**Size 23 stepping motor with brake and encoder**

**Who needs it**
- Fabs that run wafer-handling machines and repair them at their own cost.
- A lost step or a dropped axis breaks wafers, so the shaft must report its position and stay put when power fails.

**Yearly volume**
- 3,000

**Must fit**
- NEMA 23 face: four 5 mm holes on a 47.14 mm square; pilot 38.1 mm (+0/−0.05), 1.6 mm high
- Plain shaft, 6.35 mm across, 20.6 mm long
- The host's five-phase pentagon drive: 24 V, 1.4 A a phase, 500 full steps a turn
- The host's 24 V brake output
- The host's 5 V counter input, with paired signals and one index a turn
- Three separate plugs: six-way motor and two-way brake at 4.14 mm, 2 × 5 encoder at 2.54 mm

**Targets**
- Torque: 0.7 N m holding, 0.5 N m up to 600 rpm, 0.2 N m at 1,500 rpm
- Hold at least 1 N m with the power off
- Shaft load: 78 N sideways at 20 mm from the face, and 15 N along the shaft either way
- At most 120 mm behind the face and within a 65 mm square on the shaft's axis, wires excepted
- At most 1.2 kg
- Bearings good for 20,000 running hours

**Environment**
- Clean indoor air up to 40 °C, on a metal bracket of 4 K/W or better

**Repair**
- Brake and encoder can be changed on a bench with hand tools, without opening the motor itself.

**Cost**
- An upper-middle product: downtime costs the buyer more than the motor, but it competes with catalogue motors.

**Our shop and suppliers**
- General machining, grinding, winding, varnishing and assembly in house. Suppliers cover castings, forgings, pressings, sheet metal, profiles, plastics, rubber, gears, circuit boards, heat treatment, plating and painting.

The designer's answer:

## What the host and the pulley ask

The drive fixes five phases and 500 steps a turn, so a step is 0.72°. Fifty rotor teeth give that: 360 / (50 × 10).

The worst shaft load is 78 N at 20 mm from the face. The bearing centres lie 4.6 and 42.5 mm behind the face:

- Front bearing: 78 × 62.5 / 37.9 = 129 N
- Rear bearing: 78 × 24.6 / 37.9 = 51 N

Four phases are on at standstill. Each phase is two coils of 0.76 ohm, so the windings give 4 × 1.4² × 1.52 = 12 W cold. The brake adds 7.2 W. I allow 21 W warm.

## Three units in 120 mm

| Choice | Taken | Other | Why the other loses |
|---|---|---|---|
| Rotor | One pair of toothed cups | Two pairs | A second 23 mm set makes the body 129 mm long |
| Order along the shaft | Motor, brake, encoder | Encoder ahead of brake | Every encoder repair would start by removing the brake |
| Clamping | Two sets of four M3 × 40 screws that share the rear bell's threads | Four screws through everything | Opening the brake would release the motor's clamp and disturb its air gap |
| Brake housing | Extrusion | Die casting | 2.5° of draft over 32.5 mm takes 1.4 mm a side, where the screws have 0.4 mm of room |

The motor ends 49 mm behind the face, the brake housing at 81.5, the end plate at 88 and the encoder at 106.

## Holding a 0.05 mm air gap

The rotor is 29.9 mm across in a 30 mm bore. Sheets can't be stamped or stacked that true, so bore and rotor are ground or honed after bonding.

The stack centres the bells directly. Its end sheets are ground to 54 mm and enter both bells in a transition fit. The rear bearing's pocket is true to its register within 0.02 mm. At the front, the bell's bore and the holder's pocket may each be 0.02 mm out. Under the full side load the shaft bows about 0.002 mm at the rotor (1,919 × 37.9² / (15.6 × 193,000 × 491)), so tolerances govern the gap, not bending.

The stator has ten poles with four teeth each, and neighbouring phases lie a fifth of a tooth apart. Half-round grooves, 1.2 mm across, make each tooth widen toward its root. A 2 mm neodymium ring sits between two cups of 21 sheets. The shaft's two rotor keys stand a quarter turn apart. That is 12.5 teeth, so the cups end up half a tooth apart without a jig.

## Shaft and bearings

Both bearings are 608. With up to 44 N of preload along the shaft, the front one's equivalent load is about 0.56 × 129 + 2 × 44 = 160 N. At a catalogue rating of about 3.3 kN, fatigue life is (3,300 / 160)³ = 8,800 million turns, or 97,000 h at 1,500 rpm.

The shaft's weakest section in bending is the 6.35 mm end at its step: 78 × 20.6 / 25.1 = 64 MPa, before the step's notch effect. The shaft is stainless 303. It is nearly non-magnetic, so it doesn't short the magnet between the cups.

The rear bearing stands on its pocket's floor and locates the shaft. A wave washer ahead of the front one preloads both, by an estimated 23 to 44 N. That exceeds the 15 N pull. A harder pull lands the brake hub on the rear bell after 0.2 mm, before the code disc touches anything.

The front bearing's outer ring slides in a steel holder pressed into the bell. The press should swell the pilot by about 0.04 mm, so the pilot is turned to 38.04.

## Brake

A bought spring-applied brake, 44 by 25 mm, holds 1.3 N m. Its disc floats on a 12 mm square hub, which is keyed to the shaft between a shoulder and a circlip. The key sees 1,300 / 3 = 433 N on 8 × 0.8 mm, or 68 MPa. The disc rubs on a steel plate, since the bell is aluminium. A lip seal in the end plate keeps brake dust from the encoder.

## Encoder

A 500-line disc gives 2,000 counts a turn, four for each step, so one lost step shows. The disc's hub stops on a shaft shoulder, so a repairer sets no gap. A reflective reader sits on the board under the disc, beside a line driver that sends the signals as pairs. Neither is in the model yet.

## Pieces, materials and processes

At 3,000 motors a year the stator takes 144,000 sheets and the rotor 126,000, which carries progressive dies. Three castings and a few small mouldings also earn their tools.

| Piece | Material | Process | What it asks of the shape |
|---|---|---|---|
| Stator and rotor sheets | M400-50A | Stamped; ground or honed as stacks | One 0.5 mm thickness |
| Front bell, rear bell, end plate | A380 | Die-cast, turned, drilled; end plate also milled | Draft, and stock on the turned faces |
| Bearing holder | 11SMnPb30 | Turned | Seat and pocket in one chucking |
| Shaft | Stainless 303 | Turned, milled, ground | Centres at both ends |
| Brake housing | 6063-T6 | Extruded, sawn, turned | One section all along |
| Friction plate | C45 | Turned, drilled | Flat ring |
| Insulators | PA6-GF30 | Moulded | Tapered liners |
| Coil guard | PA6 | Moulded | Tapered skirt |
| Encoder base, cover | PBT-GF30 | Moulded | Even walls, draft |
| Lead bushing | Silicone | Moulded | Soft lips on both sides of a rib |
| Disc hub | 6061-T6 | Turned | Spigot and bore in one chucking |
| Two boards | FR4 | Etched | Flat outlines |

Bearings, brake with its hub, magnet, keys, washer, seal, code disc, hot-surface label, screws and plugs are bought.

## Wires

A ring board on the rear insulator links facing coils into phases and the phases into a pentagon. Five leads leave through the silicone bushing. A lead carries up to 2.8 A, and its contact takes 5 A. The brake's two leads pass a grommet in the end plate. The encoder has a ten-way flat cable. Ties hold all three to the housing and take a pull on the plugs.

## Assembly and repair

1. Bond and grind the stator stack, fit insulators, wind, then add board and guard and varnish.
2. Press the cups on the shaft with the magnet bonded between them, grind the rotor, then press on both bearings.
3. Press the bearing holder into the front bell and lay in the wave washer. Set the rotor in the holder and lower the stator over it on a slide. The magnet isn't magnetised yet, so the rotor isn't pulled against the bore.
4. Close the rear bell, turn the rotor by hand, then magnetise.
5. Add brake, housing with its hot-surface label, end plate, encoder and harness.

Before any repair, prop the axis that the brake holds, cut the power, let the motor cool and take it to the bench.

To change the encoder, cut the ties, take off the cover and release the brake with 24 V. Turn the set screw away from the cable header and draw off the disc. Two screws then free board and base. The brake follows after four end plate screws and three of its own.

## Check against the brief

| Target | Verdict |
|---|---|
| NEMA 23 face and shaft | Met in design: pilot 38.08 mm after pressing; the swelling is to be tested |
| 500 steps; drive, brake and counter inputs; plugs | Met but for the counter input: 50 × 10 steps, 1.4 A a phase, 7.2 / 24 = 0.3 A for the brake, plugs with the ways and pitches asked. The counter input isn't shown until reader and line driver are chosen and drawn |
| 0.7 N m holding | To be tested: estimate 0.70 to 0.71, so no margin, and a hot magnet is weaker. The longer stack and rotor must make up for both |
| 0.5 N m up to 600 rpm | Missed slightly: estimate 0.57 at 500 rpm and 0.48 at 600, before iron losses. The coils need fewer turns, and stack and rotor must grow to keep the holding torque; both are to be worked out within the 14 mm and 0.15 kg that are left |
| 0.2 N m at 1,500 rpm | Probably missed: estimate 0.2 before iron losses, so probably just short. The new winding must be worked out for this speed too, then tested |
| 1 N m with power off | Met: 1.3 N m rated |
| 78 N across, 15 N along | Strength met: 64 MPa in the shaft, or 192 if the sharp step triples it, against about 240 for 303 in reversed bending; lowest preload estimate 23 N. That the rotor stays clear of the bore under the side load isn't shown: the tolerances must be mended as below, then tested |
| 120 mm long | Met: 106 mm |
| 65 mm square | Met: the encoder's corner stands highest, 28.8 mm above the axis |
| 1.2 kg | Estimate 1.05 kg, to be weighed |
| 20,000 h bearings | Fatigue life met; grease life to be tested |
| 40 °C air | To be tested: end plate estimated at up to 95 °C, against 115 °C for the reader. That burns at a touch, and the host's current and bracket set the heat, so the housing carries a hot-surface label |
| Brake and encoder repair | Met, with the limits below |
| Cost | Not costed, so not shown: to be worked out against catalogue motors before release |

Limits and weak spots:

- If every tolerance falls one way, the rotor touches the bore. The hand-turning check catches this only without side load, so it stays open: the bearing seats need closer tolerances, or the gap must widen and the torque be worked out again.
- The brake hub's play lets the held shaft rock about 0.4° each way. The buyer must be asked whether the axis may move that far; if not, the hub needs a closer fit.
- The brake's leads must come out of their plug before the end plate comes off.
- Nothing sets the disc's index against its hub, so the host must find its reference again after a disc change.
- Motor bearings are a factory repair.
- The brake's sizes and the reader's gap and ratings must be confirmed with their suppliers.

Still open, and not yet in the model that follows:

- Coil turns, stack and rotor length: these hold up the release.
- Closer bearing seats or a wider air gap: these hold it up too.
- The encoder's reader and line driver: so do these, until they are chosen and drawn.

design.py (build123d, millimetres) builds the pieces and their assembly, and ends with product, the parts list, where each made piece names the folder of its shop programs. Its other words: bodies: what moves as one, the first standing still; joins: how the copies of a body hold; joints: a tree, each at 0 in the pose drawn; cables: drawn only; order: each copy with the way it comes from, and how far; show: about six seconds of the product at work; stands: false if it is held, hung or bolted down; mounted: what a wall, door or bench holds; in_place: wound, tied or threaded where it sits; carries: the load of its use; yearly: how many are made in a year; spec: the ratings, loads, sizes and flows of such a product; drives: what moves each axis; tools: tool points with their payload; tolerances: datums, sizes and fits that matter, by piece. Part 1 of 2:

FILE: design.py
"""Size 23 five-phase hybrid stepping motor with a holding brake, an optical encoder and a tied harness.

Each piece of the motor is built about its own z axis, which points to the rear; y is up.
Sizes that end in _AT count back from the mounting face.
"""

import math
from functools import cache

from build123d import *


# ---------------------------------------------------------------- mounting face, NEMA 23
FLANGE = 56.4
FLANGE_T = 5
FLANGE_R = 4
MOUNT_PITCH = 47.14
MOUNT_HOLE = 5
FLANGE_EDGE = 0.4
PILOT_D = 38.1  # +0, -0.05 on the finished motor
PILOT_TURNED = PILOT_D - 0.06  # the holder's press swells it by 0.04, to 38.08
PILOT_H = 1.6
OUTPUT_D = 6.35
OUTPUT_L = 20.6
SIDE_LOAD, LOAD_POINT, THRUST = 78, 20, 15  # N across the shaft, so far from the face, and N along it

# ---------------------------------------------------------------- seams of the body
BODY_D = 56
STATOR_AT = 14.5
REAR_BELL_AT = 32.5
HOUSING_AT = 49
END_PLATE_AT = 81.5
ENCODER_AT = 88
EDGE = 0.3  # chamfer of edges and lead-ins
SEAM = 0.1  # between a bell's lip and the step of the stack

# ---------------------------------------------------------------- screws
TIE_PCD = 49.5
TIE_SCREW_L = 40  # four from the front and four from the rear share the rear bell's threads
TIE_SEAT = 2.6
M3_CLEAR = 3.4
M3_COUNTERBORE = 6.2
M3_COUNTERSINK = 3.8  # leads a screw into its thread
TIE_PLACES = [(TIE_PCD / 2 * math.cos(math.radians(a)), TIE_PCD / 2 * math.sin(math.radians(a))) for a in (45, 135, 225, 315)]

# ---------------------------------------------------------------- stator
SHEET = 0.5
STATOR_SHEETS = round((REAR_BELL_AT - STATOR_AT) / SHEET)
END_SHEETS = 5  # smaller ones at each end are the bells' register
FACE_T = 0.3  # the outermost sheets as ground. The sheets are stacked to a gauge, not counted, and the bonded stack is faced to STACK_L +-0.03
REGISTER_L = END_SHEETS * SHEET + FACE_T
REGISTER_D = 54  # of stack and bells alike: a transition fit, since it centres the rotor in the bore
STACK_AT = STATOR_AT - REGISTER_L
STACK_END_AT = REAR_BELL_AT + REGISTER_L
STACK_L = STACK_END_AT - STACK_AT
STACK_MIDDLE = STACK_AT + STACK_L / 2
BORE_D = 30
BORE_MOUTH = BORE_D + 2 * EDGE  # lead-in for the rotor
POLES = 10
POLE_TEETH = 4
POLE_W = 4
SHOE_W = 6.4
SHOE_BACK = 16.5  # from the axis
YOKE = 21.7  # from the axis to each flat of the yoke
SLOT_R = 0.2
TEETH = 50
TOOTH_PITCH = 360 / TEETH
PHASES = POLES // 2
GROOVE_D = 1.2  # half-round between the teeth of stator and rotor, so that each tooth widens toward its root
POLE_ANGLES = [k * 360 / POLES for k in range(POLES)]
SHOE_SHIFTS = [((k + 2) % PHASES - 2) * TOOTH_PITCH / PHASES for k in range(POLES)]  # a fifth of a tooth from pole to pole: 0.72 degrees a step

# ---------------------------------------------------------------- insulators, coils and connection board
LINER_PLAY = 0.1
LINER_T = 0.8
LINER_L = STACK_L / 2 - 0.2
LINER_DRAFT = 0.5
INSULATOR_T = 0.8
INSULATOR_H = 4.2
INSULATOR_IN = 16
INSULATOR_OUT = YOKE
WINDOW = LINER_PLAY + LINER_T  # from the iron to the winding
NEEDLE_GAP = 1.8
PEG_D, PEG_HOLE = 1.2, 1.5
PEG_H = 1
PEG_PCD = 33.4
SOLDER_RELIEF = (11.4, 0.8)  # in the outer wall, under the leads' pads
BOSS_GAP_W = 4  # in the outer wall, at each of the bells' screw bosses, which pass with 0.7 to spare
COIL_T = (2.1, 3.2)  # at the shoe and at the yoke, which leaves the needle 1.2 between two coils
COIL_PLAY = 0.03
VOLTS = 24
PHASE_AMPS = 1.4
COIL_PAD = (18.9, 3.8)  # along and across a pole
LEAD_PADS = [(x, 21.3) for x in (-4.4, -2.2, 0, 2.2, 4.4)]
LEAD_WAYS = [4, 2, 3, 0, 1]  # each pad's way in the motor plug: the ways follow the pentagon round
RING_BOARD_AT = STACK_END_AT + INSULATOR_H
RING_BOARD_D = 46.4
RING_BOARD_HOLE = 28.4
RING_BOARD_NOTCH = 6.6
RING_BOARD_T = 1
GUARD_AT = RING_BOARD_AT + RING_BOARD_T
GUARD_D = 43
GUARD_HOLE = 28.6
GUARD_H = 2.7
GUARD_T = 0.8
GUARD_DRAFT = 2
BRAKE_BOSS_AT = GUARD_AT + GUARD_H + 0.4

# ---------------------------------------------------------------- rotor and bearings
AIR_GAP = 0.05
ROTOR_D = BORE_D - 2 * AIR_GAP
ROTOR_HOLE = 10
JIG_HOLE = 2
JIG_PCD = 20
MAGNET_D = 28
MAGNET_HOLE = 10.3
MAGNET_T = 2
CUP_SHEETS = 21
CUP_L = CUP_SHEETS * SHEET
MAGNET_AT = STACK_MIDDLE - MAGNET_T / 2
CUP_PLACES = [(MAGNET_AT - CUP_L, 0), (MAGNET_AT + MAGNET_T, 90)]  # from, turn: the keyways stand a quarter turn apart, which is 12.5 teeth
ROTOR_AT = CUP_PLACES[0][0]
ROTOR_KEY_W, ROTOR_KEY_L, ROTOR_KEYWAY_DEPTH, CUP_KEYWAY_DEPTH = 3, 10, 1.8, 1.4  # DIN 6885 A
BEARING_BORE, BEARING_D, BEARING_W = 8, 22, 7  # 608
INNER_RING_D = 12.5
BALL_D, BALL_PCD = 4, 15.4
WAVE_D, WAVE_HOLE, WAVE_T = 21.6, 16, 0.25
WAVE_H = 0.9  # 0.85 to 1.35 with all tolerances and the bearings' play; 1.9 when free, which gives 23 to 44 N against the rated thrust of 15
WAVE_AT = 0.2
FRONT_BEARING_AT = WAVE_AT + WAVE_H
REAR_BEARING_AT = 39  # it locates the shaft, next to brake and encoder
POCKET_D = BEARING_D  # H6
POCKET_RELIEF_D, POCKET_RELIEF = 18, 0.4  # clears the rear bearing's inner ring

# ---------------------------------------------------------------- bearing holder
HOLDER_D = 31.5
HOLDER_HOLE = 9.3
HOLDER_PRESS = 0.05  # +-0.016; about 110 MPa in the bell, and 0.03 is left when the bell is hot
HOLDER_POCKET_D = POCKET_D + 0.018  # the press closes it by 0.008, and the outer ring still slides
HOLDER_COLLAR_D = 34
HOLDER_COLLAR_AT, HOLDER_COLLAR_T = 4.8, 1.5
HOLDER_NECK_D = 30

# ---------------------------------------------------------------- die castings
STOCK = 0.5
BARREL_STOCK = 0.3  # at the narrow end of each bell's outside, which is turned true and then gripped
OUTER_DRAFT = 1.2
INNER_DRAFT = 2.5
CAST_R = 1
BOSS_R = 0.6
ROOM_D = 48
TIE_BOSS_D = 5
FRONT_FLOOR_AT = 4
FRONT_HUB_D = 37
REAR_FLOOR_AT = 47
REAR_HUB_D = 27
REAR_HOLE = 10
SPIGOT_L = 1.5
SCALLOP_D = 5
BRAKE_BOSS_D = 6

# ---------------------------------------------------------------- lead bushing
BUSHING_W = 8.4
BUSHING_END_AT = 43
BUSHING_PROUD = 0.4
BUSHING_HOLE = (4, 2.4)  # it grips the five leads in two rows
BUSHING_HOLE_AT = 40.3
BUSHING_FUNNEL, BUSHING_THROAT = (7.5, 3.4), 25.4  # gathers them from the board
BUSHING_FOOT_W = 10.4  # the inner lip
RIB_IN, RIB_OUT = 25.2, 26.8  # from the axis: the rib round the bell's notch, between the bushing's two lips
RIB_SIDE, RIB_END, RIB_R = 1.5, 0.8, 1.5  # how far the outer lip laps it, and its corners, which lead the waist in
BUSHING_SQUEEZE = 0.15  # on each side of the waist

# ---------------------------------------------------------------- brake
BRAKE_TORQUE = 1.3  # N m: 2.6 times the motor's rated torque and 1.9 times its holding torque
BRAKE_AT = HOUSING_AT + SPIGOT_L
FRICTION_PLATE_T = 3.5
BRAKE_UNIT_AT = BRAKE_AT + FRICTION_PLATE_T
BRAKE_D = 44
BRAKE_L = 25
BRAKE_MIDDLE_HOLE = 17  # in body, armature and friction plate
BRAKE_PCD = 38
BRAKE_HOLE = 3.2
BRAKE_SLEEVE = 5
BRAKE_DISC = 4
BRAKE_ARMATURE = 2.5
BRAKE_GAP = 0.1
BRAKE_COIL = BRAKE_DISC + BRAKE_ARMATURE + BRAKE_GAP
BRAKE_LEADS_R, BRAKE_LEADS_TURN, BRAKE_LEADS_HOLE = 18.5, 15, 3  # they leave its back, facing the grommet
BRAKE_SCREW_L = 35
BRAKE_PLACES = [(BRAKE_PCD / 2 * math.cos(math.radians(a)), BRAKE_PCD / 2 * math.sin(math.radians(a))) for a in (90, 210, 330)]
BRAKE_BORE = 6
BRAKE_HUB_D, BRAKE_HUB_SQUARE, BRAKE_HUB_L = 15, 12, 12
BRAKE_HUB_PLAY = 0.06  # the disc floats on the square
BRAKE_HUB_AT = BRAKE_AT + 0.2  # a hard pull on the shaft lands the hub on the rear bell, before the code disc meets anything
KEY_W, KEY_L, KEYWAY_DEPTH, HUB_KEYWAY_DEPTH = 2, 10, 1.2, 1  # DIN 6885 A
KEY_AT = BRAKE_HUB_AT + BRAKE_HUB_L / 2
CIRCLIP_AT = BRAKE_HUB_AT + BRAKE_HUB_L
CIRCLIP_T, CIRCLIP_GROOVE_D, CIRCLIP_GROOVE_W = 0.7, 5.7, 0.8  # DIN 471
CIRCLIP_BACK, CIRCLIP_LUG, CIRCLIP_LUG_W, CIRCLIP_GAP, CIRCLIP_HOLE = 1.3, 2.7, 2.4, 1.5, 1.2

# ---------------------------------------------------------------- brake housing and end plate
HOUSING_D = 55
HOUSING_L = END_PLATE_AT - HOUSING_AT
HOUSING_ROOM = 49
HOUSING_SEAT = 45.2  # over the ribs' tips
HOUSING_BORE, HOUSING_BORE_L = 52.6, SPIGOT_L + 0.3  # the end plate's seat
PORT_D, PORT_SLIT, PORT_RIB_D = 3.8, 2.4, 8.4  # a rib guides each screw to its thread, with 0.4 of room all round
SPIGOT_PLAY = 0.05
BELL_SPIGOT_D = HOUSING_SEAT - SPIGOT_PLAY
SPIGOT_D = HOUSING_BORE - SPIGOT_PLAY
GUIDE_R, GUIDE_W, GUIDE_RIB_D = 25.4, 2.3, 8  # a fifth rib's groove, at -x, clocks the housing to the bell and the end plate to the housing
DOWEL_D, DOWEL_L, DOWEL_DEPTH = 2, 10, 4
DOWEL_WALL, DOWEL_SLOT, DOWEL_TAPER = 0.4, 0.24, 0.45
LUG_R, LUG_W, LUG_L = 24.2, 2, 1.8  # the end plate's lug in that groove, past its spigot
LABEL_W, LABEL_L, LABEL_T = 24, 12, 0.1  # the hot-surface label, across and along the housing
LABEL_AT = 51  # ahead of the long tie
END_PLATE_T = ENCODER_AT - END_PLATE_AT
END_PLATE_SEAT = 2.5  # under the screw heads
END_PLATE_WEB = 2.5
END_PLATE_HOLE = 12
END_PLATE_BOSS_D, END_PLATE_BOSS_H = 5, 3
SEAL_D, SEAL_W, SEAL_BOSS_D = 14, 4, 18  # keeps the brake's dust from the encoder
SEAL_SEAT = END_PLATE_T - END_PLATE_WEB - END_PLATE_BOSS_H + SEAL_W
GROMMET_HOLE, GROMMET_BORE, GROMMET_D, GROMMET_T = 5, 3, 8, 1.5
GROMMET_PLACE = (19.2, 0)  # beside the encoder

# ---------------------------------------------------------------- encoder
ENCODER_TURN = 18
ENCODER_W = 30
ENCODER_TOP = 26
ENCODER_H = 18
ENCODER_R = 2
ENCODER_WALL = 1.5
ENCODER_DRAFT = 1
MOULD_R = 0.4  # inside corners
BASE_T = 1.6
BASE_RIM = 1.2
COVER_RIM = BASE_T + 0.3  # clear of the base, so that the screws clamp the cover's wells on the board
BASE_HOLE = 9
BASE_PILOT_H = 1
BASE_BOSS_D = 5
BOARD_SEAT = 3.6
BOARD_T = 1.6
BOARD_TOP = BOARD_SEAT + BOARD_T
BOARD_INSET = 2
BOARD_HOLE = 8
M2_CLEAR = 2.2
ENCODER_SCREW_L = 10
BASE_SCREWS = [(x * 19.05 / 2, 0) for x in (-1, 1)]
COVER_SCREWS = [(x * 10.2, 12.5) for x in (-1, 1)]
WELL_D, WELL_OVAL, WELL_WALL = 4.5, 0.9, 1.1
READER_Y = -8.98  # 500 lines at 225 to the inch
READER_H, READER_GAP = 1.05, 1.25  # the hub's stop on the shaft holds the gap within 0.2, and the reader bears 0.4
HEADER_Y = 20
HEADER_SIZE = (17.8, 5.6, 6)
FLAT_EXIT = BOARD_TOP + 3.5
DISC_SEAT = BOARD_TOP + READER_H + READER_GAP
DISC_D, DISC_HOLE, DISC_T = 22, 8, 1
HUB_D, HUB_L, HUB_BORE = 14, 7, 4
HUB_SPIGOT_D = DISC_HOLE - 0.04
HUB_SCREW = 4  # from the hub's front
SET_SCREW_L = 5
HUB_AT = ENCODER_AT + DISC_SEAT

# ---------------------------------------------------------------- shaft
CENTRE_D, CENTRE_ANGLE = 2.4, 60
TIP_CENTRE_D = 1.7
JOURNAL_D = BEARING_BORE + 0.005  # k5
JOURNAL_RUN = 0.5  # past the front bearing
COLLAR_D = 11.5
ROTOR_SEAT_D = ROTOR_HOLE + 0.03
TAIL_D = BRAKE_BORE - 0.02
TIP_D = HUB_BORE - 0.02
TIP_FLAT = 1.6  # from the axis
TIP_FLAT_L = 5
SHAFT_END_AT = HUB_AT + HUB_L - 0.3
SHAFT_STEPS = [  # diameter, from, to
    (OUTPUT_D, -OUTPUT_L, FRONT_BEARING_AT - JOURNAL_RUN),
    (JOURNAL_D, FRONT_BEARING_AT - JOURNAL_RUN, FRONT_BEARING_AT + BEARING_W),
    (COLLAR_D, FRONT_BEARING_AT + BEARING_W, ROTOR_AT),
    (ROTOR_SEAT_D, ROTOR_AT, REAR_BEARING_AT),
    (JOURNAL_D, REAR_BEARING_AT, BRAKE_HUB_AT),  # its end is the brake hub's stop
    (TAIL_D, BRAKE_HUB_AT, HUB_AT),
    (TIP_D, HUB_AT, SHAFT_END_AT),
]
KEYWAYS = [  # middle, turn, width, length, and the floor from the axis
    *[(start + CUP_L / 2, turn, ROTOR_KEY_W, ROTOR_KEY_L, ROTOR_SEAT_D / 2 - ROTOR_KEYWAY_DEPTH) for start, turn in CUP_PLACES],
    (KEY_AT, 0, KEY_W, KEY_L, TAIL_D / 2 - KEYWAY_DEPTH),
]

# ---------------------------------------------------------------- harness
SHORT_TIE_W, SHORT_TIE_T, SHORT_TIE_HEAD = 2.5, 1, (5, 4.7, 3.6)
LONG_TIE_W, LONG_TIE_T, LONG_TIE_HEAD = 3.6, 1.2, (6.4, 6.2, 4.6)
AXIS_HEIGHT = HOUSING_D / 2 + LONG_TIE_T
LEAD_D = 1.3
SLEEVE_D, SLEEVE_WALL = 7.5, 0.5
THIN_SLEEVE_D, THIN_SLEEVE_WALL = 4, 0.4
MARKER_T = 0.25
MARKER_FROM, MARKER_TO = 82, 96.5
FLAT_W, FLAT_T = 12.7, 0.9
FLAT_LOW, FLAT_HIGH = 28, 30  # its two layers, from the axis
FLAT_FOLD_AT = 71
BUNDLE_FROM, BUNDLE_TO = 70, 118
BUNDLE_SIDE, BUNDLE_SLANT = 4.6, -0.15  # the motor sleeve's place across the flat cable, and its change for each mm
LONG_TIE_AT, LONG_TIE_LEAN = 70.5, 10
FRONT_TIE_AT, WHITE_TIE_AT, REAR_TIE_AT = 98.5, 102.5, 116.5
FRONT_TIE, WHITE_TIE, REAR_TIE = (FRONT_TIE_AT, 35), (WHITE_TIE_AT, -25), (REAR_TIE_AT, 15)  # and the way that each head points
CONTACT_PITCH = 4.14
CAVITY_D = 3
BRAKE_PLUG_SIZE = (6, 8.4, 14.5)
MOTOR_PLUG_SIZE = (13, 9, 17)
SOCKET_SIZE = (17.3, 6.2, 10)

MOTOR = Plane((0, 0, AXIS_HEIGHT), x_dir=(-1, 0, 0), z_dir=(0, 1, 0)).location


def on_axis(at, turn=0, x=0, y=0):
    """The place of a piece so far behind the mounting face, turned about the axis, then moved off it."""
    return MOTOR * Location((0, 0, at), (0, 0, turn)) * Location((x, y, 0))


def spot(at, turn=0, x=0, y=0):
    return on_axis(at, turn, x, y).position


def lean(depth, draft):
    return depth * math.tan(math.radians(draft))


def turned_places(places, angle):
    return [tuple(Vector(*place).rotate(Axis.Z, angle))[:2] for place in places]


def half_section(*corners):
    """A section to revolve about z. Each corner is (radius, z) or (radius, z, fillet)."""
    with BuildSketch(Plane.XZ) as section:
        Polygon(*[corner[:2] for corner in corners], align=None)
        for radius, z, *rounded in corners:
            if rounded:
                fillet(section.vertices().sort_by_distance((radius, z, 0))[0], rounded[0])
    return section.sketch


def ring(outside, inside, length):
    with BuildPart() as part:
        with BuildSketch():
            Circle(outside / 2)
            Circle(inside / 2, mode=Mode.SUBTRACT)
        extrude(amount=length)
    return part.part


def posts(places, diameter, start, length, draft=0):
    """Round posts that have their diameter at z = start, and taper along their length."""
    with BuildPart() as part:
        with BuildSketch(Plane.XY.offset(start)):
            with Locations(*places):
                Circle(diameter / 2)
        extrude(amount=length, taper=draft)
    return part.part


def cast_bosses(places, diameter, top, floor):
    """Bosses that grow from z = top to a floor above it, and blend into it."""
    foot = diameter / 2 + lean(floor - top, INNER_DRAFT)
    with BuildPart() as boss:
        revolve(half_section((0, top), (diameter / 2, top), (foot, floor, BOSS_R), (foot + 2 * BOSS_R, floor), (foot + 2 * BOSS_R, floor + STOCK), (0, floor + STOCK)), Axis.Z)
    with BuildPart() as bosses:
        with Locations(*places):
            add(boss.part)
    return bosses.part


# ================================================================ bells
def bell_room(depth, hub_d, hub_from, pocket_d, pocket_depth):
    """The cast room for the coil ends. z = 0 is the shoulder that bears on the stack, and z runs into the bell."""
    mouth, lip, top = SEAM - REGISTER_L - STOCK, REGISTER_D / 2 - STOCK, hub_from - STOCK
    with BuildPart() as room:
        revolve(half_section(
            (0, mouth), (lip + lean(REGISTER_L, INNER_DRAFT), mouth), (lip, -STOCK), (ROOM_D / 2, -STOCK),
            (ROOM_D / 2 - lean(depth, INNER_DRAFT), depth, CAST_R), (hub_d / 2 + lean(depth - top, INNER_DRAFT), depth, CAST_R), (hub_d / 2, top),
            (pocket_d / 2 - STOCK, top), (pocket_d / 2 - STOCK - lean(pocket_depth - top, INNER_DRAFT), pocket_depth, BOSS_R), (0, pocket_depth)), Axis.Z)
        add(cast_bosses(TIE_PLACES, TIE_BOSS_D, -STOCK, depth), mode=Mode.SUBTRACT)
    return room.part


def register_cut():
    """What the lathe takes from a bell's mouth: the lip's end, the register with its lead-in, and the shoulder."""
    lip_end, bore = SEAM - REGISTER_L, REGISTER_D / 2
    with BuildPart() as cut:
        revolve(half_section((0, 0), (bore, 0), (bore, lip_end + EDGE), (bore + EDGE, lip_end), (FLANGE, lip_end), (FLANGE, lip_end - 1), (0, lip_end - 1)), Axis.Z)
    return cut.part


FRONT_SHOULDER = Location((0, 0, STACK_AT), (180, 0, 0))


@cache
def front_bell_blank():
    """The outside of the casting. The die parts at the back of the flange."""
    mouth = STATOR_AT - SEAM + STOCK
    root = BODY_D / 2 + BARREL_STOCK + lean(mouth - FLANGE_T, OUTER_DRAFT)
    with BuildPart() as barrel:
        revolve(half_section((0, FLANGE_T - 1), (FLANGE, FLANGE_T - 1), (FLANGE, FLANGE_T), (root, FLANGE_T, CAST_R), (BODY_D / 2 + BARREL_STOCK, mouth), (0, mouth)), Axis.Z)
        with BuildSketch(Plane.XY.offset(FLANGE_T)):
            RectangleRounded(FLANGE, FLANGE, FLANGE_R)
        extrude(amount=mouth, mode=Mode.INTERSECT)
    with BuildPart() as blank:
        with BuildSketch(Plane.XY.offset(FLANGE_T)):
            RectangleRounded(FLANGE, FLANGE, FLANGE_R)
        extrude(amount=-FLANGE_T - STOCK, taper=OUTER_DRAFT)
        add(posts([(0, 0)], PILOT_D + 2.5 * STOCK, -STOCK, -PILOT_H, 2 * INNER_DRAFT))
        add(barrel.part)
        add(posts([(0, 0)], 2 * root, FLANGE_T, mouth - FLANGE_T, OUTER_DRAFT))
    return blank.part


@cache
def front_bell_casting():
    room = bell_room(STACK_AT - FRONT_FLOOR_AT, FRONT_HUB_D, STACK_AT - HOLDER_COLLAR_AT, HOLDER_D + STOCK, STACK_AT + PILOT_H + STOCK)
    with BuildPart() as casting:
        add(front_bell_blank())
        add(FRONT_SHOULDER * room, mode=Mode.SUBTRACT)
    return casting.part


def make_front_bell():
    pilot, bore, barrel, lip = PILOT_TURNED / 2, HOLDER_D / 2, BODY_D / 2, STATOR_AT - SEAM
    with BuildPart() as bell:
        add(front_bell_casting())
        add(FRONT_SHOULDER * register_cut(), mode=Mode.SUBTRACT)
        revolve(half_section(  # the barrel, true to register and bore
            (FLANGE, FLANGE_T), (barrel, FLANGE_T, CAST_R), (barrel, lip - EDGE), (barrel - EDGE, lip), (FLANGE, lip)), Axis.Z, mode=Mode.SUBTRACT)
        with BuildSketch(Plane.XY.offset(FLANGE_T)):  # its blend ends at the flange's sides
            Rectangle(2 * FLANGE, 2 * FLANGE)
            Rectangle(FLANGE, FLANGE, mode=Mode.SUBTRACT)
        extrude(amount=CAST_R, mode=Mode.SUBTRACT)
        revolve(half_section(  # mounting face, pilot, the holder's bore and its seat
            (0, -PILOT_H - 1), (FLANGE, -PILOT_H - 1), (FLANGE, 0), (pilot, 0), (pilot, EDGE - PILOT_H), (pilot - EDGE, -PILOT_H), (bore, -PILOT_H),
            (bore, HOLDER_COLLAR_AT - EDGE), (bore + EDGE, HOLDER_COLLAR_AT), (FRONT_HUB_D / 2 + 1, HOLDER_COLLAR_AT),
            (FRONT_HUB_D / 2 + 1, HOLDER_COLLAR_AT + 1), (0, HOLDER_COLLAR_AT + 1)), Axis.Z, mode=Mode.SUBTRACT)
        chamfer(bell.faces().filter_by(Plane.XY).sort_by(Axis.Z)[1].outer_wire().edges(), FLANGE_EDGE)
        with Locations(Plane.XY.rotated((180, 0, 0))):
            with GridLocations(MOUNT_PITCH, MOUNT_PITCH, 2, 2):
                CounterSinkHole(MOUNT_HOLE / 2, MOUNT_HOLE / 2 + EDGE, counter_sink_angle=90)
            with Locations(*TIE_PLACES):
                CounterBoreHole(M3_CLEAR / 2, M3_COUNTERBORE / 2, TIE_SEAT)
    return bell.part


def make_bearing_holder():
    """z = 0 is the mounting face."""
    seat, collar, pocket = (HOLDER_D + HOLDER_PRESS) / 2, HOLDER_COLLAR_D / 2, HOLDER_POCKET_D / 2
    neck, step, back = HOLDER_NECK_D / 2, HOLDER_COLLAR_AT + HOLDER_COLLAR_T, FRONT_BEARING_AT + BEARING_W
    with BuildPart() as holder:
        revolve(half_section(
            (HOLDER_HOLE / 2, -PILOT_H), (seat - EDGE, -PILOT_H), (seat, EDGE - PILOT_H), (seat, HOLDER_COLLAR_AT), (collar, HOLDER_COLLAR_AT),
            (collar, step), (neck, step), (neck, back - EDGE), (neck - EDGE, back), (pocket + EDGE, back), (pocket, back - EDGE),
            (pocket, WAVE_AT), (HOLDER_HOLE / 2, WAVE_AT)), Axis.Z)
    return holder.part


def scallops(start, length):
    """Notches in the end plate's spigot at the four screws, open to the rim, that are as wide as the scallop at z = start."""
    with BuildPart() as notches:
        with BuildSketch(Plane.XY.offset(start)):
            with PolarLocations(TIE_PCD / 2 + SCALLOP_D, 4, 45):
                SlotCenterToCenter(2 * SCALLOP_D, SCALLOP_D)
        extrude(amount=length, taper=-2 * INNER_DRAFT)
    return notches.part


@cache
def bushing_notch(squeeze=0):
    """The notch in the top of the rear bell, open to the front. A rib runs round its sides and its end; with squeeze, it is the groove for that rib."""
    mouth, end = SEAM - REGISTER_L - STOCK, BUSHING_END_AT - STACK_END_AT
    half, waist_end = BUSHING_W / 2 - RIB_SIDE + squeeze, end - RIB_END + squeeze
    with BuildPart() as waist:
        with BuildSketch(Plane.XZ) as outline:
            flare = lean(waist_end - mouth, OUTER_DRAFT)
            Polygon((-half - flare, mouth), (half + flare, mouth), (half, waist_end), (-half, waist_end), align=None)
            fillet(outline.vertices().group_by(Axis.Y)[-1], RIB_R)
        extrude(amount=-BODY_D)
    with BuildPart() as rib:
        taper = lean(end + STOCK, OUTER_DRAFT)
        revolve(half_section((RIB_IN + taper, -STOCK), (RIB_OUT - taper, -STOCK), (RIB_OUT, end), (RIB_OUT, end + 1), (RIB_IN, end + 1), (RIB_IN, end)), Axis.Z)
        add(waist.part, mode=Mode.SUBTRACT)
    with BuildPart() as notch:
        with BuildSketch(Plane.XY.offset(mouth)):
            with Locations((0, RIB_IN)):
                Rectangle(BUSHING_FOOT_W, 4, align=(Align.CENTER, Align.MAX))
                Rectangle(BUSHING_W + 2 * lean(end - mouth, OUTER_DRAFT), 9)
        extrude(amount=end - mouth, taper=OUTER_DRAFT)
        add(rib.part, mode=Mode.SUBTRACT)
    return notch.part


@cache
def rear_bell_blank():
    """The outside of the casting. z = 0 is the shoulder on the stack; the die parts at the lip."""
    mouth, step, back = SEAM - REGISTER_L - STOCK, HOUSING_AT - STACK_END_AT + STOCK, BRAKE_AT - STACK_END_AT + STOCK
    barrel, spigot = BODY_D / 2 + BARREL_STOCK, BELL_SPIGOT_D / 2 + STOCK
    with BuildPart() as blank:
        revolve(half_section(
            (0, mouth), (barrel + lean(step - mouth, OUTER_DRAFT), mouth), (barrel, step), (spigot, step),
            (spigot - lean(SPIGOT_L, 2 * INNER_DRAFT), back), (0, back)), Axis.Z)
    return blank.part


@cache
def rear_bell_casting():
    floor, boss = REAR_FLOOR_AT - STACK_END_AT, BRAKE_BOSS_AT - STACK_END_AT
    pocket = REAR_BEARING_AT + BEARING_W - STACK_END_AT
    with BuildPart() as casting:
        add(rear_bell_blank())
        add(bell_room(floor, REAR_HUB_D, REAR_BEARING_AT - STACK_END_AT, BEARING_D, pocket - STOCK), mode=Mode.SUBTRACT)
        add(cast_bosses(BRAKE_PLACES, BRAKE_BOSS_D, boss, floor))
        add(bushing_notch(), mode=Mode.SUBTRACT)
    return casting.part


def make_rear_bell():
    mouth, floor = REAR_BEARING_AT - STACK_END_AT, REAR_BEARING_AT + BEARING_W - STACK_END_AT
    lip, step, back = SEAM - REGISTER_L, HOUSING_AT - STACK_END_AT, BRAKE_AT - STACK_END_AT
    pocket, relief, spigot, barrel = POCKET_D / 2, POCKET_RELIEF_D / 2, BELL_SPIGOT_D / 2, BODY_D / 2
    with BuildPart() as bell:
        add(rear_bell_casting())
        add(register_cut(), mode=Mode.SUBTRACT)
        revolve(half_section(  # bearing pocket, shaft hole, the brake's face, the housing's spigot and the barrel
            (0, mouth - 1), (REAR_HUB_D / 2 + 1, mouth - 1), (REAR_HUB_D / 2 + 1, mouth), (pocket + EDGE, mouth), (pocket, mouth + EDGE), (pocket, floor),
            (relief, floor), (relief, floor + POCKET_RELIEF), (REAR_HOLE / 2, floor + POCKET_RELIEF), (REAR_HOLE / 2, back),
            (spigot - EDGE, back), (spigot, back - EDGE), (spigot, step), (barrel - EDGE, step), (barrel, step - EDGE), (barrel, lip + EDGE), (barrel - EDGE, lip),
            (BODY_D, lip), (BODY_D, back + 1), (0, back + 1)), Axis.Z, mode=Mode.SUBTRACT)
        with Locations(Plane.XY.offset(step)):
            with Locations(*TIE_PLACES):
                CounterSinkHole(3 / 2, M3_COUNTERSINK / 2, depth=step + STOCK, counter_sink_angle=90)
            with Locations((-GUIDE_R, 0)):
                CounterSinkHole(DOWEL_D / 2, DOWEL_D / 2 + EDGE, depth=DOWEL_DEPTH, counter_sink_angle=90)
        with Locations(Plane.XY.offset(back)):
            with Locations(*BRAKE_PLACES):
                CounterSinkHole(3 / 2, M3_COUNTERSINK / 2, depth=BRAKE_AT - BRAKE_BOSS_AT, counter_sink_angle=90)
    return bell.part


def make_dowel():
    """A slotted spring pin, ISO 8752, as it sits in its hole."""
    with BuildPart() as dowel:
        Cylinder(DOWEL_D / 2, DOWEL_L, align=(Align.CENTER, Align.CENTER, Align.MIN))
        chamfer(dowel.edges().filter_by(GeomType.CIRCLE), DOWEL_TAPER, DOWEL_WALL / 2)
        Hole(DOWEL_D / 2 - DOWEL_WALL)
        Box(DOWEL_D, DOWEL_SLOT, DOWEL_L, align=(Align.MIN, Align.CENTER, Align.MIN), mode=Mode.SUBTRACT)
    return dowel.part


def lead_bushing_blank():
    """It fills the notch with a lip on each side of the rib, and stands a little proud of the bell."""
    with BuildPart() as blank:
        add(bushing_notch(BUSHING_SQUEEZE))
        add(posts([(0, 0)], BODY_D + 2 * BUSHING_PROUD, SEAM - REGISTER_L, BUSHING_END_AT), mode=Mode.INTERSECT)
    return blank.part


def make_lead_bushing():
    with BuildPart() as bushing:
        add(lead_bushing_blank())
        Cylinder(ROOM_D / 2 - 0.4, BODY_D, mode=Mode.SUBTRACT)
        Cylinder(REGISTER_D / 2, REGISTER_L, align=(Align.CENTER, Align.CENTER, Align.MAX), mode=Mode.SUBTRACT)  # it laps over the stack's end
        for radius, at, size in ((RING_BOARD_D / 2 - 0.7, GUARD_AT + 0.5, BUSHING_FUNNEL), (BUSHING_THROAT, BUSHING_HOLE_AT, BUSHING_HOLE), (BODY_D, BUSHING_HOLE_AT, BUSHING_HOLE)):
            with BuildSketch(Plane.XZ.offset(-radius)):
                with Locations((0, at - STACK_END_AT)):
                    SlotOverall(*size)
        loft(ruled=True, mode=Mode.SUBTRACT)
    return bushing.part


# ================================================================ stator
def slot_corners(inset=0):
    """The winding slot between the pole on +x and the next one, moved in from the iron by inset."""
    half = 180 / POLES
    side = [(SHOE_BACK + inset, POLE_W / 2 + inset), (YOKE - inset, POLE_W / 2 + inset)]
    middle = [(along, lean(along, half)) for along in (YOKE - inset, SHOE_BACK + inset)]
    return [*side, middle[0], *turned_places([(u, -v) for u, v in side[::-1]], 2 * half), middle[1]]


def shoe_offset(k):
    return BORE_D / 2 * math.sin(math.radians(SHOE_SHIFTS[k % POLES]))


def slot_outline(k):
    """The slot after pole k, with its opening between the shoes. A third number is a corner's radius."""
    inner = BORE_D / 2 - 1.5
    left, right = shoe_offset(k) + SHOE_W / 2, shoe_offset(k + 1) - SHOE_W / 2
    corners = [(inner, left), (SHOE_BACK, left), *slot_corners()[:5], *turned_places([(SHOE_BACK, right), (inner, right)], 360 / POLES)]
    return [(x, y, SLOT_R) for x, y in turned_places(corners, POLE_ANGLES[k])]


GROOVE_ANGLES = [pole + shift + (n - POLE_TEETH / 2) * TOOTH_PITCH for pole, shift in zip(POLE_ANGLES, SHOE_SHIFTS) for n in range(1, POLE_TEETH)]


@cache
def stator_outline():
    with BuildSketch() as sheet:
        Circle(BODY_D / 2)
        for k in range(POLES):
            with BuildLine():
                FilletPolyline(*[corner[:2] for corner in slot_outline(k)], radius=SLOT_R, close=True)
            make_face(mode=Mode.SUBTRACT)
        Circle(BORE_D / 2, mode=Mode.SUBTRACT)
        with Locations(*[Rot(0, 0, angle) * Pos(BORE_D / 2, 0) for angle in GROOVE_ANGLES]):
            Circle(GROOVE_D / 2, mode=Mode.SUBTRACT)
        with Locations(*TIE_PLACES):
            Circle(M3_CLEAR / 2, mode=Mode.SUBTRACT)
    return sheet.sketch


def make_stator_lamination():
    with BuildPart() as lamination:
        extrude(stator_outline(), amount=SHEET)
    return lamination.part


def make_end_lamination():
    with BuildPart() as lamination:
        with BuildSketch():
            add(stator_outline())
            Circle(REGISTER_D / 2, mode=Mode.INTERSECT)
            with PolarLocations(TIE_PCD / 2 + M3_CLEAR, 4, 45):  # the screw holes open to the rim
                Rectangle(2 * M3_CLEAR, M3_CLEAR, mode=Mode.SUBTRACT)
        extrude(amount=SHEET)
    return lamination.part


def make_face_lamination():
    """An end lamination as it is ground on the stack: the bell bears on its top, and its bore leads the rotor in."""
    with BuildPart() as lamination:
        add(make_end_lamination())
        split(bisect_by=Plane.XY.offset(FACE_T), keep=Keep.BOTTOM)
        Cone(BORE_D / 2, BORE_MOUTH / 2, FACE_T, align=(Align.CENTER, Align.CENTER, Align.MIN), mode=Mode.SUBTRACT)
    return lamination.part


def slot_prism(inset, start, length, draft):
    """A slot's outline along z. With a positive draft it narrows."""
    with BuildPart() as prism:
        for z, moved in ((start, inset), (start + length, inset + lean(abs(length), draft))):
            with BuildSketch(Plane.XY.offset(z)):
                Polygon(*slot_corners(moved), align=None)
        loft(ruled=True)
    return prism.part


def decagon_wall(inside, outside):
    """A wall with a flat over each pole, standing on the insulator's plate."""
    height = INSULATOR_H - INSULATOR_T
    with BuildPart() as wall:
        for flat, draft, mode in ((outside, 1, Mode.ADD), (inside, -1, Mode.SUBTRACT)):
            for z, across in ((INSULATOR_T, flat), (INSULATOR_H, flat - lean(height, draft))):
                with BuildSketch(Plane.XY.offset(z)):
                    RegularPolygon(across, POLES, major_radius=False, rotation=180 / POLES)
            loft(ruled=True, mode=mode)
    return wall.part


def boss_gaps():
    """Through the insulator's plate and outer wall, square to the pole that is nearest to each tie screw."""
    with BuildPart() as gaps:
        with BuildSketch():
            for place in TIE_PLACES:
                pole = min(POLE_ANGLES, key=lambda angle: -turned_places([place], -angle)[0][0])
                with Locations(Rot(0, 0, pole) * Pos(YOKE - WINDOW - 0.1, turned_places([place], -pole)[0][1])):
                    Rectangle(2, BOSS_GAP_W, align=(Align.MIN, Align.CENTER))
        extrude(amount=INSULATOR_H, taper=-1)
    return gaps.part


@cache
def make_insulator():
    """z = 0 lies on the stack's end. Ten liners reach to its middle; two walls keep the coil ends on the poles."""
    with BuildPart() as needle_gap:
        for z, draft in ((-LINER_L, LINER_DRAFT), (INSULATOR_H, 1)):
            for level, width in ((INSULATOR_T, NEEDLE_GAP), (z, NEEDLE_GAP + 2 * lean(abs(z - INSULATOR_T), draft))):
                with BuildSketch(Plane.XY.offset(level).rotated((0, 0, 180 / POLES))):
                    with Locations((SHOE_BACK + WINDOW, 0)):
                        Rectangle(4, width)
            loft(ruled=True)
    with BuildPart() as insulator:
        with BuildSketch():
            RegularPolygon(INSULATOR_OUT, POLES, major_radius=False, rotation=180 / POLES)
            RegularPolygon(INSULATOR_IN, POLES, major_radius=False, rotation=180 / POLES, mode=Mode.SUBTRACT)
        extrude(amount=INSULATOR_T)
        add(decagon_wall(YOKE - WINDOW, INSULATOR_OUT))
        with Locations((0, 0, INSULATOR_H)):
            Box(SOLDER_RELIEF[0], BODY_D, SOLDER_RELIEF[1], align=(Align.CENTER, Align.CENTER, Align.MAX), mode=Mode.SUBTRACT)
        add(decagon_wall(INSULATOR_IN, SHOE_BACK + WINDOW))
        liner, window = slot_prism(LINER_PLAY, 0, -LINER_L, LINER_DRAFT), slot_prism(WINDOW, INSULATOR_T, -LINER_L - INSULATOR_T, -LINER_DRAFT)
        with PolarLocations(0, POLES):
            add(liner)
            add(window, mode=Mode.SUBTRACT)
            add(needle_gap.part, mode=Mode.SUBTRACT)
        add(boss_gaps(), mode=Mode.SUBTRACT)
        add(posts([(x * PEG_PCD / 2, 0) for x in (-1, 1)], PEG_D, INSULATOR_H, PEG_H, 1))  # pegs for the connection board
    return insulator.part


def make_coil():
    """56 turns of 0.335 mm wire, 0.76 ohm, round the pole on +x; all ten are wound the same way. z = 0 is the middle of the stack."""
    room = WINDOW + COIL_PLAY
    wide, long = POLE_W + 2 * room, STACK_L + 2 * INSULATOR_T
    with BuildPart() as coil:
        for along, build in zip((SHOE_BACK + room, YOKE - room), COIL_T):
            with BuildSketch(Plane.YZ.offset(along)):
                RectangleRounded(wide + 2 * build, long + 2 * build, build)
        loft(ruled=True)
        Box(BODY_D, wide, long, mode=Mode.SUBTRACT)
    return coil.part


def make_connection_board():
    with BuildPart() as board:
        with BuildSketch():
            Circle(RING_BOARD_D / 2)
            Circle(RING_BOARD_HOLE / 2, mode=Mode.SUBTRACT)
            with Locations(*TIE_PLACES):
                Circle(RING_BOARD_NOTCH / 2, mode=Mode.SUBTRACT)
            with PolarLocations(PEG_PCD / 2, 2):
                Circle(PEG_HOLE / 2, mode=Mode.SUBTRACT)
        extrude(amount=RING_BOARD_T)
    return board.part


def make_coil_guard():
    """Its skirt stands on the connection board, and its brim lies just clear of the rear bell's bosses."""
    hole, brim = GUARD_HOLE / 2, GUARD_H - GUARD_T
    with BuildPart() as guard:
        revolve(half_section(
            (hole, 0), (hole + GUARD_T, 0), (hole + GUARD_T + lean(brim, GUARD_DRAFT), brim, GUARD_T / 2), (GUARD_D / 2, brim), (GUARD_D / 2, GUARD_H),
            (hole + lean(GUARD_H, GUARD_DRAFT), GUARD_H, GUARD_T)), Axis.Z)
    return guard.part


# ================================================================ rotor
def centre_depth(diameter):
    return lean(diameter / 2, 90 - CENTRE_ANGLE / 2)


def make_shaft():
    """z = 0 is the mounting face."""
    with BuildPart() as shaft:
        for diameter, start, end in SHAFT_STEPS:
            with Locations((0, 0, (start + end) / 2)):
                Cylinder(diameter / 2, end - start)
        lead_ins = [(d / 2, start if end < ROTOR_AT else end) for d, start, end in SHAFT_STEPS if d != COLLAR_D]
        chamfer([e for e in shaft.edges().filter_by(GeomType.CIRCLE) if any(math.dist((e.radius, e.arc_center.Z), p) < 0.01 for p in lead_ins)], EDGE)
        for end, way, centre in ((-OUTPUT_L, 1, CENTRE_D), (SHAFT_END_AT, -1, TIP_CENTRE_D)):
            revolve(half_section((0, end), (centre / 2, end), (0, end + way * centre_depth(centre))), Axis.Z, mode=Mode.SUBTRACT)
        for middle, turn, width, length, floor in KEYWAYS:
            with BuildSketch(Plane.XZ.rotated((0, 0, turn)).offset(-floor)):
                with Locations((0, middle)):
                    SlotOverall(length, width, rotation=90)
            extrude(amount=-width, mode=Mode.SUBTRACT)
        with Locations((0, 0, CIRCLIP_AT)):
            add(ring(COLLAR_D, CIRCLIP_GROOVE_D, CIRCLIP_GROOVE_W), mode=Mode.SUBTRACT)
        with Locations((0, TIP_FLAT, SHAFT_END_AT)):
            Box(TIP_D, 1, TIP_FLAT_L, align=(Align.CENTER, Align.MIN, Align.MAX), mode=Mode.SUBTRACT)
    return shaft.part


def make_rotor_lamination():
    """Its one keyway lies under a gap between teeth, so it is right either way up; the shaft's keys set the cups half a tooth apart."""
    with BuildPart() as lamination:
        with BuildSketch():
            Circle(ROTOR_D / 2)
            with PolarLocations(ROTOR_D / 2, TEETH, TOOTH_PITCH / 2):
                Circle(GROOVE_D / 2, mode=Mode.SUBTRACT)
            Circle(ROTOR_HOLE / 2, mode=Mode.SUBTRACT)
            RectangleRounded(ROTOR_KEY_W, ROTOR_HOLE / 2 + CUP_KEYWAY_DEPTH, SLOT_R, align=(Align.CENTER, Align.MIN), mode=Mode.SUBTRACT)
            with PolarLocations(JIG_PCD / 2, 4):
                Circle(JIG_HOLE / 2, mode=Mode.SUBTRACT)
        extrude(amount=SHEET)
    return lamination.part


def make_magnet():
    with BuildPart() as magnet:
        add(ring(MAGNET_D, MAGNET_HOLE, MAGNET_T))
        chamfer(magnet.edges().filter_by(GeomType.CIRCLE), EDGE / 2)
    return magnet.part


def make_inner_ring():
    with BuildPart() as inner:
        add(ring(INNER_RING_D, BEARING_BORE, BEARING_W))
        chamfer(inner.edges().filter_by(GeomType.CIRCLE).sort_by(SortBy.RADIUS)[:2], EDGE)
        with Locations((0, 0, BEARING_W / 2)):
            Torus(BALL_PCD / 2, BALL_D / 2 + 0.01, mode=Mode.SUBTRACT)
    return inner.part


def make_outer_ring():
    """With its shields, and its row of balls as one ring."""
    with BuildPart() as outer:
        add(ring(BEARING_D, INNER_RING_D + 0.5, BEARING_W))
        chamfer(outer.edges().filter_by(GeomType.CIRCLE).sort_by(SortBy.RADIUS)[-2:], EDGE)
        with Locations((0, 0, 0), (0, 0, BEARING_W - EDGE)):
            add(ring(BEARING_D - 3, INNER_RING_D, EDGE), mode=Mode.SUBTRACT)
        with Locations((0, 0, BEARING_W / 2)):
            Torus(BALL_PCD / 2, BALL_D / 2)
    return outer.part


def make_wave_washer():
    rise = (WAVE_H - WAVE_T) / 2
    turns = [math.radians(a) for a in range(0, 360, 10)]
    rims = [Edge.make_spline([(d / 2 * math.cos(a), d / 2 * math.sin(a), rise + rise * math.cos(3 * a)) for a in turns], periodic=True) for d in (WAVE_HOLE, WAVE_D)]
    with BuildPart() as washer:
        extrude(Face.make_surface_from_curves(*rims), amount=WAVE_T, dir=(0, 0, 1))
    return washer.part


# ================================================================ brake
def make_friction_plate():
    """The brake's disc needs a steel face, and the bell is aluminium."""
    with BuildPart() as plate:
        add(ring(BRAKE_D, BRAKE_MIDDLE_HOLE, FRICTION_PLATE_T))
        chamfer(plate.edges().filter_by(GeomType.CIRCLE).group_by(SortBy.RADIUS)[-1], EDGE)
        with Locations(*BRAKE_PLACES):
            Hole(BRAKE_HOLE / 2)
    return plate.part


def make_brake_body():
    """Coil body and spacer sleeves of a holding brake for 60 mm servo motors, as sold."""
    with BuildPart() as body:
        add(posts([(0, 0)], BRAKE_D, BRAKE_COIL, BRAKE_L - BRAKE_COIL))
        chamfer(body.edges().group_by(Axis.Z)[-1], 0.01 * BRAKE_D)
        with Locations((0, 0, BRAKE_L)):
            Cylinder(0.36 * BRAKE_PCD, 1.6, mode=Mode.SUBTRACT)
        add(posts(BRAKE_PLACES, BRAKE_SLEEVE, 0, BRAKE_COIL + 1))
        Hole(BRAKE_MIDDLE_HOLE / 2)
        add(posts(BRAKE_PLACES, BRAKE_HOLE, 0, BRAKE_L), mode=Mode.SUBTRACT)
        add(posts(turned_places([(BRAKE_LEADS_R, 0)], BRAKE_LEADS_TURN), BRAKE_LEADS_HOLE, BRAKE_L, -BRAKE_LEADS_HOLE), mode=Mode.SUBTRACT)
    return body.part


def make_brake_armature():
    with BuildPart() as armature:
        with Locations((0, 0, BRAKE_DISC)):
            add(ring(BRAKE_D - 1, BRAKE_MIDDLE_HOLE, BRAKE_ARMATURE))
        add(posts(BRAKE_PLACES, BRAKE_SLEEVE + 0.4, BRAKE_DISC, BRAKE_ARMATURE), mode=Mode.SUBTRACT)
    return armature.part


def make_brake_disc():
    with BuildPart() as disc:
        with BuildSketch():
            Circle((BRAKE_PCD - BRAKE_SLEEVE) / 2 - 1)
            RectangleRounded(BRAKE_HUB_SQUARE + BRAKE_HUB_PLAY, BRAKE_HUB_SQUARE + BRAKE_HUB_PLAY, 1, mode=Mode.SUBTRACT)
        extrude(amount=BRAKE_DISC)
    return disc.part


def make_brake_hub():
    """It is keyed to the shaft between a shoulder and the circlip. A cone at its back leads the disc on."""
    rim, nose = BRAKE_HUB_D / 2, BRAKE_HUB_SQUARE / 2 - EDGE
    with BuildPart() as hub:
        revolve(half_section(
            (BRAKE_BORE / 2 + EDGE, 0), (rim, 0), (rim, BRAKE_HUB_L - rim + nose), (nose, BRAKE_HUB_L), (BRAKE_BORE / 2, BRAKE_HUB_L), (BRAKE_BORE / 2, EDGE)), Axis.Z)
        Box(BRAKE_HUB_SQUARE, BRAKE_HUB_SQUARE, 2 * BRAKE_HUB_L, mode=Mode.INTERSECT)
        Box(KEY_W, BRAKE_BORE / 2 + HUB_KEYWAY_DEPTH, BRAKE_HUB_L, align=(Align.CENTER, Align.MIN, Align.MIN), mode=Mode.SUBTRACT)
    return hub.part


def make_circlip():
    """As it sits in its groove."""
    inner, across = CIRCLIP_GROOVE_D / 2, (CIRCLIP_GAP + CIRCLIP_LUG_W) / 2
    down = math.sqrt((inner + CIRCLIP_LUG - CIRCLIP_HOLE) ** 2 - across**2)
    with BuildPart() as circlip:
        with BuildSketch() as flat:
            with Locations((0, 0.2 * CIRCLIP_BACK)):
                Circle(inner + 0.8 * CIRCLIP_BACK)
            with Locations((-across, -0.6 * inner), (across, -0.6 * inner)):
                Rectangle(CIRCLIP_LUG_W, inner + CIRCLIP_LUG, align=(Align.CENTER, Align.MAX))
            Circle(inner + CIRCLIP_LUG, mode=Mode.INTERSECT)
            Circle(inner, mode=Mode.SUBTRACT)
            Rectangle(CIRCLIP_GAP, inner + 2 * CIRCLIP_LUG, align=(Align.CENTER, Align.MAX), mode=Mode.SUBTRACT)
            fillet(flat.vertices(), 0.15 * CIRCLIP_BACK)
            with Locations((-across, -down), (across, -down)):
                Circle(CIRCLIP_HOLE / 2, mode=Mode.SUBTRACT)
        extrude(amount=CIRCLIP_T)
    return circlip.part


def make_key(width, length):
    with BuildPart() as key:
        with BuildSketch():
            SlotOverall(length, width)
        extrude(amount=width)
        chamfer(key.edges().group_by(Axis.Z)[0] + key.edges().group_by(Axis.Z)[-1], 0.2)
    return key.part


@cache
def housing_section():
    """As it is extruded, with stock on the outside and on the ribs' tips."""
    tips = HOUSING_SEAT / 2 - EDGE
    with BuildSketch() as room:
        Circle(HOUSING_ROOM / 2)
        with Locations(*TIE_PLACES):
            Circle(PORT_RIB_D / 2, mode=Mode.SUBTRACT)
        with Locations((-TIE_PCD / 2, 0)):
            Circle(GUIDE_RIB_D / 2, mode=Mode.SUBTRACT)
        fillet(room.vertices().filter_by(lambda corner: math.isclose(math.hypot(corner.X, corner.Y), HOUSING_ROOM / 2) and corner.Y != 0), CAST_R)
        Circle(tips)
        with PolarLocations(TIE_PCD / 2, 4, 45):
            Circle(PORT_D / 2)
            Rectangle(PORT_D, PORT_SLIT, align=(Align.MAX, Align.CENTER))
        with Locations((GUIDE_W - GUIDE_R, 0)):
            SlotCenterToCenter(2 * GUIDE_W, GUIDE_W)
    with BuildSketch() as section:
        Circle(HOUSING_D / 2 + STOCK)
        add(room.sketch, mode=Mode.SUBTRACT)
    return section.sketch

def make_brake_housing():
    """Its ribs' tips centre it on the rear bell; the end plate sits in its back."""
    seat, bore, rim, step = HOUSING_SEAT / 2, HOUSING_BORE / 2, HOUSING_D / 2, HOUSING_L - HOUSING_BORE_L
    with BuildPart() as housing:
        extrude(housing_section(), amount=HOUSING_L)
        revolve(half_section(
            (seat + EDGE, 0), (rim - EDGE, 0), (rim, EDGE), (rim, HOUSING_L - EDGE), (rim - EDGE, HOUSING_L), (bore + EDGE, HOUSING_L), (bore, HOUSING_L - EDGE),
            (bore, step), (seat, step), (seat, EDGE)), Axis.Z, mode=Mode.INTERSECT)
    return housing.part


def make_warning_label():
    """As it is stuck round the side of the housing."""
    with BuildPart() as label:
        add(ring(HOUSING_D + 2 * LABEL_T, HOUSING_D, LABEL_L))
        Box(HOUSING_D, LABEL_W, HOUSING_D, align=(Align.MIN, Align.CENTER, Align.CENTER), mode=Mode.INTERSECT)
    return label.part


ENCODER_HOLES = turned_places(BASE_SCREWS + COVER_SCREWS, ENCODER_TURN)
GROMMET_HOLES = turned_places([GROMMET_PLACE], ENCODER_TURN)


@cache
def end_plate_blank():
    """The outside of the casting. z = 0 bears on the housing; the die parts at the stock under it."""
    back, rim, spigot = END_PLATE_T + STOCK, HOUSING_D / 2, SPIGOT_D / 2 + STOCK
    with BuildPart() as blank:
        revolve(half_section(
            (0, -SPIGOT_L), (spigot - lean(SPIGOT_L, 2 * INNER_DRAFT), -SPIGOT_L), (spigot, -STOCK), (rim, -STOCK),
            (rim - lean(back + STOCK, OUTER_DRAFT), back), (0, back)), Axis.Z)
    return blank.part


@cache
def end_plate_casting():
    floor, wall = END_PLATE_T - END_PLATE_WEB, ROOM_D / 2
    with BuildPart() as room:
        revolve(half_section((0, -SPIGOT_L), (wall + lean(floor + SPIGOT_L, INNER_DRAFT), -SPIGOT_L), (wall, floor, CAST_R), (0, floor)), Axis.Z)
        add(cast_bosses(ENCODER_HOLES, END_PLATE_BOSS_D, floor - END_PLATE_BOSS_H, floor), mode=Mode.SUBTRACT)
        add(cast_bosses([(0, 0)], SEAL_BOSS_D, floor - END_PLATE_BOSS_H, floor), mode=Mode.SUBTRACT)
        add(posts([(0, 0)], SEAL_D - 2 * STOCK, floor - END_PLATE_BOSS_H, END_PLATE_BOSS_H, 2 * INNER_DRAFT))
        add(posts(TIE_PLACES, M3_COUNTERBORE + 2.6, 0, END_PLATE_T, -INNER_DRAFT), mode=Mode.SUBTRACT)
        add(posts(GROMMET_HOLES, GROMMET_D + 0.6, floor - 1, END_PLATE_WEB - GROMMET_T + 1, INNER_DRAFT))
    with BuildPart() as casting:
        add(end_plate_blank())
        add(room.part, mode=Mode.SUBTRACT)
        add(scallops(STOCK, -SPIGOT_L - 1) & posts([(0, 0)], HOUSING_BORE + 0.6, STOCK, -SPIGOT_L - 1, -6 * INNER_DRAFT), mode=Mode.SUBTRACT)
        add(posts([(-LUG_R, 0)], LUG_W, -SPIGOT_L - LUG_L, LUG_L + SPIGOT_L + floor + STOCK, -INNER_DRAFT))
    return casting.part


def make_end_plate():
    spigot, rim, seat, mouth = SPIGOT_D / 2, HOUSING_D / 2, SEAL_D / 2, SEAL_SEAT - SEAL_W
    with BuildPart() as plate:
        add(end_plate_casting())
        revolve(half_section(  # spigot and shoulder for the housing
            (spigot - EDGE - 1, -SPIGOT_L - 1), (spigot, EDGE - SPIGOT_L), (spigot, 0), (rim + 1, 0), (rim + 1, -SPIGOT_L - 1)), Axis.Z, mode=Mode.SUBTRACT)
        revolve(half_section(  # the seal's seat, the encoder's pilot hole and its face
            (0, 0), (seat + EDGE, 0), (seat + EDGE, mouth), (seat, mouth + EDGE), (seat, SEAL_SEAT), (END_PLATE_HOLE / 2, SEAL_SEAT),
            (END_PLATE_HOLE / 2, END_PLATE_T), (rim - 2 * EDGE, END_PLATE_T), (rim + EDGE, END_PLATE_T - 3 * EDGE),
            (rim + EDGE, END_PLATE_T + 1), (0, END_PLATE_T + 1)), Axis.Z, mode=Mode.SUBTRACT)
        with BuildSketch(Plane.XY.offset(END_PLATE_SEAT)):  # pockets for the screw heads, open to the rim
            with PolarLocations(TIE_PCD / 2 + M3_COUNTERBORE / 2, 4, 45):
                SlotCenterToCenter(M3_COUNTERBORE, M3_COUNTERBORE)
        extrude(amount=END_PLATE_T, mode=Mode.SUBTRACT)
        for places, diameter in ((TIE_PLACES, M3_CLEAR), (ENCODER_HOLES, 2), (GROMMET_HOLES, GROMMET_HOLE)):
            with Locations(*places):
                Hole(diameter / 2)
    return plate.part


def make_dust_seal():
    """A springless lip, as it sits on the shaft. z = 0 is its open side, which faces the brake."""
    shaft, rim, wall = TAIL_D / 2, SEAL_D / 2, SEAL_W / 4
    with BuildPart() as seal:
        revolve(half_section(
            (rim - wall, 0), (rim, 0), (rim, SEAL_W - EDGE), (rim - EDGE, SEAL_W), (shaft + wall, SEAL_W), (shaft, wall), (shaft + wall / 2, wall / 2),
            (shaft + 1.5 * wall, SEAL_W - wall), (rim - wall, SEAL_W - wall)), Axis.Z)
    return seal.part


def make_grommet():
    """z = 0 is the panel's outer face."""
    with BuildPart() as grommet:
        with Locations((0, 0, 0), (0, 0, -2 * GROMMET_T)):
            add(ring(GROMMET_D, GROMMET_BORE, GROMMET_T))
        fillet(grommet.edges().filter_by(GeomType.CIRCLE).group_by(SortBy.RADIUS)[-1], 0.4 * GROMMET_T)
        with Locations((0, 0, -GROMMET_T)):
            add(ring(GROMMET_HOLE, GROMMET_BORE, GROMMET_T))
    return grommet.part


# ================================================================ encoder
def encoder_outline(inset, z=0):
    """Round about the shaft and square at the cable's end."""
    half = ENCODER_W / 2 - inset
    with BuildSketch(Plane.XY.offset(z)) as outline:
        Circle(half)
        Rectangle(2 * half, ENCODER_TOP - inset, align=(Align.CENTER, Align.MIN))
        fillet(outline.vertices().group_by(Axis.Y)[-1], max(ENCODER_R - inset, 0.5))
    return outline.sketch


def encoder_prism(inset, start, end, draft=ENCODER_DRAFT):
    with BuildPart() as prism:
        loft([encoder_outline(inset, start), encoder_outline(inset + lean(abs(end - start), draft), end)], ruled=True)
    return prism.part


def cable_gate(top, play=0):
    """The gap in the cover's top wall, from the rim up to z = top."""
    half, low = FLAT_W / 2 + 0.4 - play, BASE_T
    with BuildPart() as gate:
        with BuildSketch(Plane.XZ.offset(-ENCODER_TOP - 1)):
            Polygon((-half, low), (half, low), (half - lean(top - low, 2), top), (lean(top - low, 2) - half, top), align=None)
        extrude(amount=ENCODER_WALL + 2)
    return gate.part
